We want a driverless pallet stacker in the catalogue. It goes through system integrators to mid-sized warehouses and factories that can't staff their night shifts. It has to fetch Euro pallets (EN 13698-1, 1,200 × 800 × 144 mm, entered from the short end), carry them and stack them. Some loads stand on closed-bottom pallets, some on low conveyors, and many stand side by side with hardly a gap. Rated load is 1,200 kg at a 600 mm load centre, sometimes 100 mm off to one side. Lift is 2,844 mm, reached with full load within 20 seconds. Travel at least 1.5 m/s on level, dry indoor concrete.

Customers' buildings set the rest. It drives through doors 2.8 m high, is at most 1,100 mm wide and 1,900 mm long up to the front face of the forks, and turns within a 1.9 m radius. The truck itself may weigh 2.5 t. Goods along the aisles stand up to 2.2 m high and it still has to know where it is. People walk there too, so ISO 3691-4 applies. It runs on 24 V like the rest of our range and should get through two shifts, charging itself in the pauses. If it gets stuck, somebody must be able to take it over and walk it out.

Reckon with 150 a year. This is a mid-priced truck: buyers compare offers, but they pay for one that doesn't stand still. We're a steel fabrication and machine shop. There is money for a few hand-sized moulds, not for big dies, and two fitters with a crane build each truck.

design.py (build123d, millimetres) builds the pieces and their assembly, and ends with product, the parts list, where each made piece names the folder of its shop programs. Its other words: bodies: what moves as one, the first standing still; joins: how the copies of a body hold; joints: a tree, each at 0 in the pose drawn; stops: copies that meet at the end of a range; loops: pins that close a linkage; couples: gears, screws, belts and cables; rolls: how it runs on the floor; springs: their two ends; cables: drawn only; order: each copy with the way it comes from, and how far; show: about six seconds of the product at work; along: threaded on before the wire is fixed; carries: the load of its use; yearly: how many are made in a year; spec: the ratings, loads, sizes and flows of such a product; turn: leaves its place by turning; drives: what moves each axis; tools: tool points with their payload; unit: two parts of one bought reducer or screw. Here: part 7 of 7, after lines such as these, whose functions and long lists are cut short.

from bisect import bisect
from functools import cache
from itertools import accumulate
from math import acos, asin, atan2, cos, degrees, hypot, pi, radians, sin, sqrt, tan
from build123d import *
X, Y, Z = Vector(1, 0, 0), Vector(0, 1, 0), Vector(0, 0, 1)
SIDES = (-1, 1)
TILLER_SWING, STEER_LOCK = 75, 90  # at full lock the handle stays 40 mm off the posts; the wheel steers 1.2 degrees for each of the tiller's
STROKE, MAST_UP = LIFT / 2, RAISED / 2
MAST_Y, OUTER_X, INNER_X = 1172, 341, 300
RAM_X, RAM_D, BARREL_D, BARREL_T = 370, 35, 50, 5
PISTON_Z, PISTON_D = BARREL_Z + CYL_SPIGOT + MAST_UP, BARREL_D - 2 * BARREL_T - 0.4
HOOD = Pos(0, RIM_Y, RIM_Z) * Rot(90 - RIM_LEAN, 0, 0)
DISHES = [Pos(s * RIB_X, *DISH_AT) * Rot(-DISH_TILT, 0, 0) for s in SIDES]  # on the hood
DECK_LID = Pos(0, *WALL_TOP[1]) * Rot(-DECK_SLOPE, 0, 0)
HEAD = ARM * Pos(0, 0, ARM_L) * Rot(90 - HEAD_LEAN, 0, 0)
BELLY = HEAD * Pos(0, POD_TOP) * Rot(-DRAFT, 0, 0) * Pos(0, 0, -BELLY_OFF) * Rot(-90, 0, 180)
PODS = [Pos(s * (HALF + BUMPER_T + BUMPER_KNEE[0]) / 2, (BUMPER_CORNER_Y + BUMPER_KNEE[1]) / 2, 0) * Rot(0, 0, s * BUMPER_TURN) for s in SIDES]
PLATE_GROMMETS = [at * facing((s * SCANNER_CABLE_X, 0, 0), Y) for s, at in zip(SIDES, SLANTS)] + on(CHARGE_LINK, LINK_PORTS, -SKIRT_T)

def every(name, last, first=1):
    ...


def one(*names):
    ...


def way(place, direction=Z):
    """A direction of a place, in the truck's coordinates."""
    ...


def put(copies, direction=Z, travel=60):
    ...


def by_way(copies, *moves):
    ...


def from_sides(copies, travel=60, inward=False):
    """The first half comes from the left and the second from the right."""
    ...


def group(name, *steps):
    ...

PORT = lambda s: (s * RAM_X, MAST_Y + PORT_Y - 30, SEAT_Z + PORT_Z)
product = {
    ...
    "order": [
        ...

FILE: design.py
        # bumper
        put("Window plug-1", -Y),
        *[put(f"Plate grommet-{k}", -way(PLATE_GROMMETS[k - 1])) for k in (1, 2)],
        group("bumper", put("Bumper-1"), put("Bumper web-1", -Z, 90), put(every("Bumper strut", 2), -Z, 70), *[step for k, pod in enumerate(PODS, 1) for step in (put(f"Scanner guard-{k}", way(pod, -Y)), put(every("Guard cheek", 2 * k, 2 * k - 1), way(pod, -Y), 160))],
              put(every("Safety scanner", 2), -Z, 200), put(every("Scanner screw", 8)), *[put(f"Scanner plug-{k}", way(pod, Y)) for k, pod in enumerate(PODS, 1)],
              *[step for k, pod in enumerate(PODS, 1) for step in (put(f"Fender ring-{k}", -Z), put(every("Fender screw", 2 * k, 2 * k - 1), way(pod, Y), 30))]),
        put("@bumper", -Y, 260),
        *from_sides(every("Bumper screw", 4)),
        # battery, forks and covers
        put("Battery-1", Z, 700),
        put("Lead seal-1"),
        *[step for k, s in enumerate(SIDES, 1) for step in (
            group(f"fork {k}", put([f"Fork-{k}", *every("Fork hook", 2 * k, 2 * k - 1)]), put(f"Fork tip sensor-{k}", X), put(every("Tip sensor screw", 2 * k, 2 * k - 1), X)), put(f"@fork {k}", X * s, 260))],
        put(every("Fork lock pin", 2), Z, 70),
        put(every("Fork stop screw", 2)), put(every("Fork stop screw", 4, 3), -Z),
        *from_sides(every("Front panel", 2)), *from_sides(every("Rear panel", 2)), *from_sides(every("Panel screw", 14)),
        by_way("Deck lid-1", Z * 60, X * 900),
        group("battery lid", put("Battery lid-1"), put("Lid cowl-1"), put(one("Fan frame", "Fan rotor"), -Z), put(every("Fan screw", 4), -Z)),
        by_way("@battery lid", Z * 80, Y * 150, X * 900),
        put(every("Lid screw", 4), way(DECK_LID), 30), put(every("Lid screw", 8, 5), Z, 30),
        group("hood", put("Hood-1"), put("Console-1", -way(HOOD), 80), put(one("Key switch", "Service socket", "Battery gauge"), way(HOOD)), put(["Contact block-9", *every("Console nut", 2)], -way(HOOD))),
        put("@hood", way(HOOD), 160),
        put(every("Hood screw", 2), way(HOOD), 40),
        *[put(every(name, 2), way(HOOD * DISHES[0]), 30) for name in ("Belt washer", "Belt screw")],
        # tiller
        put(one("Swivel inner ring", "Swivel outer ring")),
        put(every("Swivel screw", 4), Z, 30),
        put("Tiller spindle-1"),
        group("tiller foot", put("Tiller base-1"), put(every("Tiller ear", 2)), put("Spring lug-1", Z, 90), put([*every("Tiller stop", 2), "Stop peg-4"], Z, 90), *from_sides(every("Tiller bush", 2), 30, inward=True)),
        by_way("@tiller foot", Z * 16, Y * -170),
        put(every("Tiller base screw", 4), Z, 130),
        group("gas spring", put(one("Gas spring rod", "Gas spring tube")), put("Cross pin-1", X, 100), *from_sides(every("Cross pin sleeve", 2))),
        put("@gas spring", Z, 80),
        by_way("Clevis screw-1", X * 28, Z * 80),
        by_way("Clevis nut-1", X * -14, Z * 80),
        group("front shell", put("Front shell-1"), put(one("Belly switch", "Belly pad"), way(BELLY)), by_way("Belly switch nut-1", way(BELLY) * -20, way(HEAD) * 60),
              put(one("Throttle body", "Throttle wings"), way(HEAD), 80), put(every("Throttle screw", 2), way(HEAD))),
        group("pod cover", put("Pod cover-1"), put(every("Tiller button", 3), way(HEAD), 30), put(every("Tiller button nut", 3), -way(HEAD), 40)),
        group("tiller", put("Tiller arm-1"), put("Tiller tongue-1", way(HEAD, Y)), put("@front shell", -way(HEAD), 90), put("Rear shell-1", way(HEAD)), put("@pod cover", way(HEAD)),
              put([*every("Handle screw", 4), *every("Pod screw", 4)], -way(HEAD), 70)),
        put("@tiller", Z, 240),
        put("Tiller pin-1", X, 140),
        *from_sides(every("Cross pin screw", 2), 30),
        put("Tiller buffer-1", Z, 30),
        put(every("Tiller cap", 2), -Y, 120),
        *from_sides(every("Tiller cap screw", 2), 20),
    ],

    "show": [
        {"move": {"inner mast": -MAST_UP}, "seconds": 1},
        {"move": {"traction": -300}, "seconds": 1},
        {"move": {"inner mast": STROKE - MAST_UP}, "seconds": 2},
        {"move": {"inner mast": 0, "traction": 0}, "seconds": 1.5},
        {"move": {"tiller": 45}, "seconds": 0.6},
        {"move": {"steering": STEER_LOCK, "tiller swing": TILLER_SWING, "throttle": 20}, "seconds": 1.5},
        {"move": {"steering": -STEER_LOCK / 2, "tiller swing": -TILLER_SWING / 2, "throttle": -20}, "seconds": 2},
        {"move": {"steering": 0, "tiller swing": 0, "throttle": 0, "tiller": 0}, "seconds": 0.8},
    ],
    # IP20 is the open truck's; its motors, controllers and sensors are each sold sealed to IP54 or more
    "spec": {"grams": 2100000, "volts": 24, "watts": 3000, "ip": 20,
             "loads": [{"joint": "tiller", "newtons": 400}, {"joint": "tiller swing", "newton_metres": 300}, {"in": "Cylinder barrel-1", "bar": 140}],
             "flows": [{"of": "oil", "bar": 140, "in": [-RAM_X, PORT(-1)[1] + 2, PORT(-1)[2]], "out": [-RAM_X, MAST_Y, PISTON_Z - 20], "bore": 7}]},
}
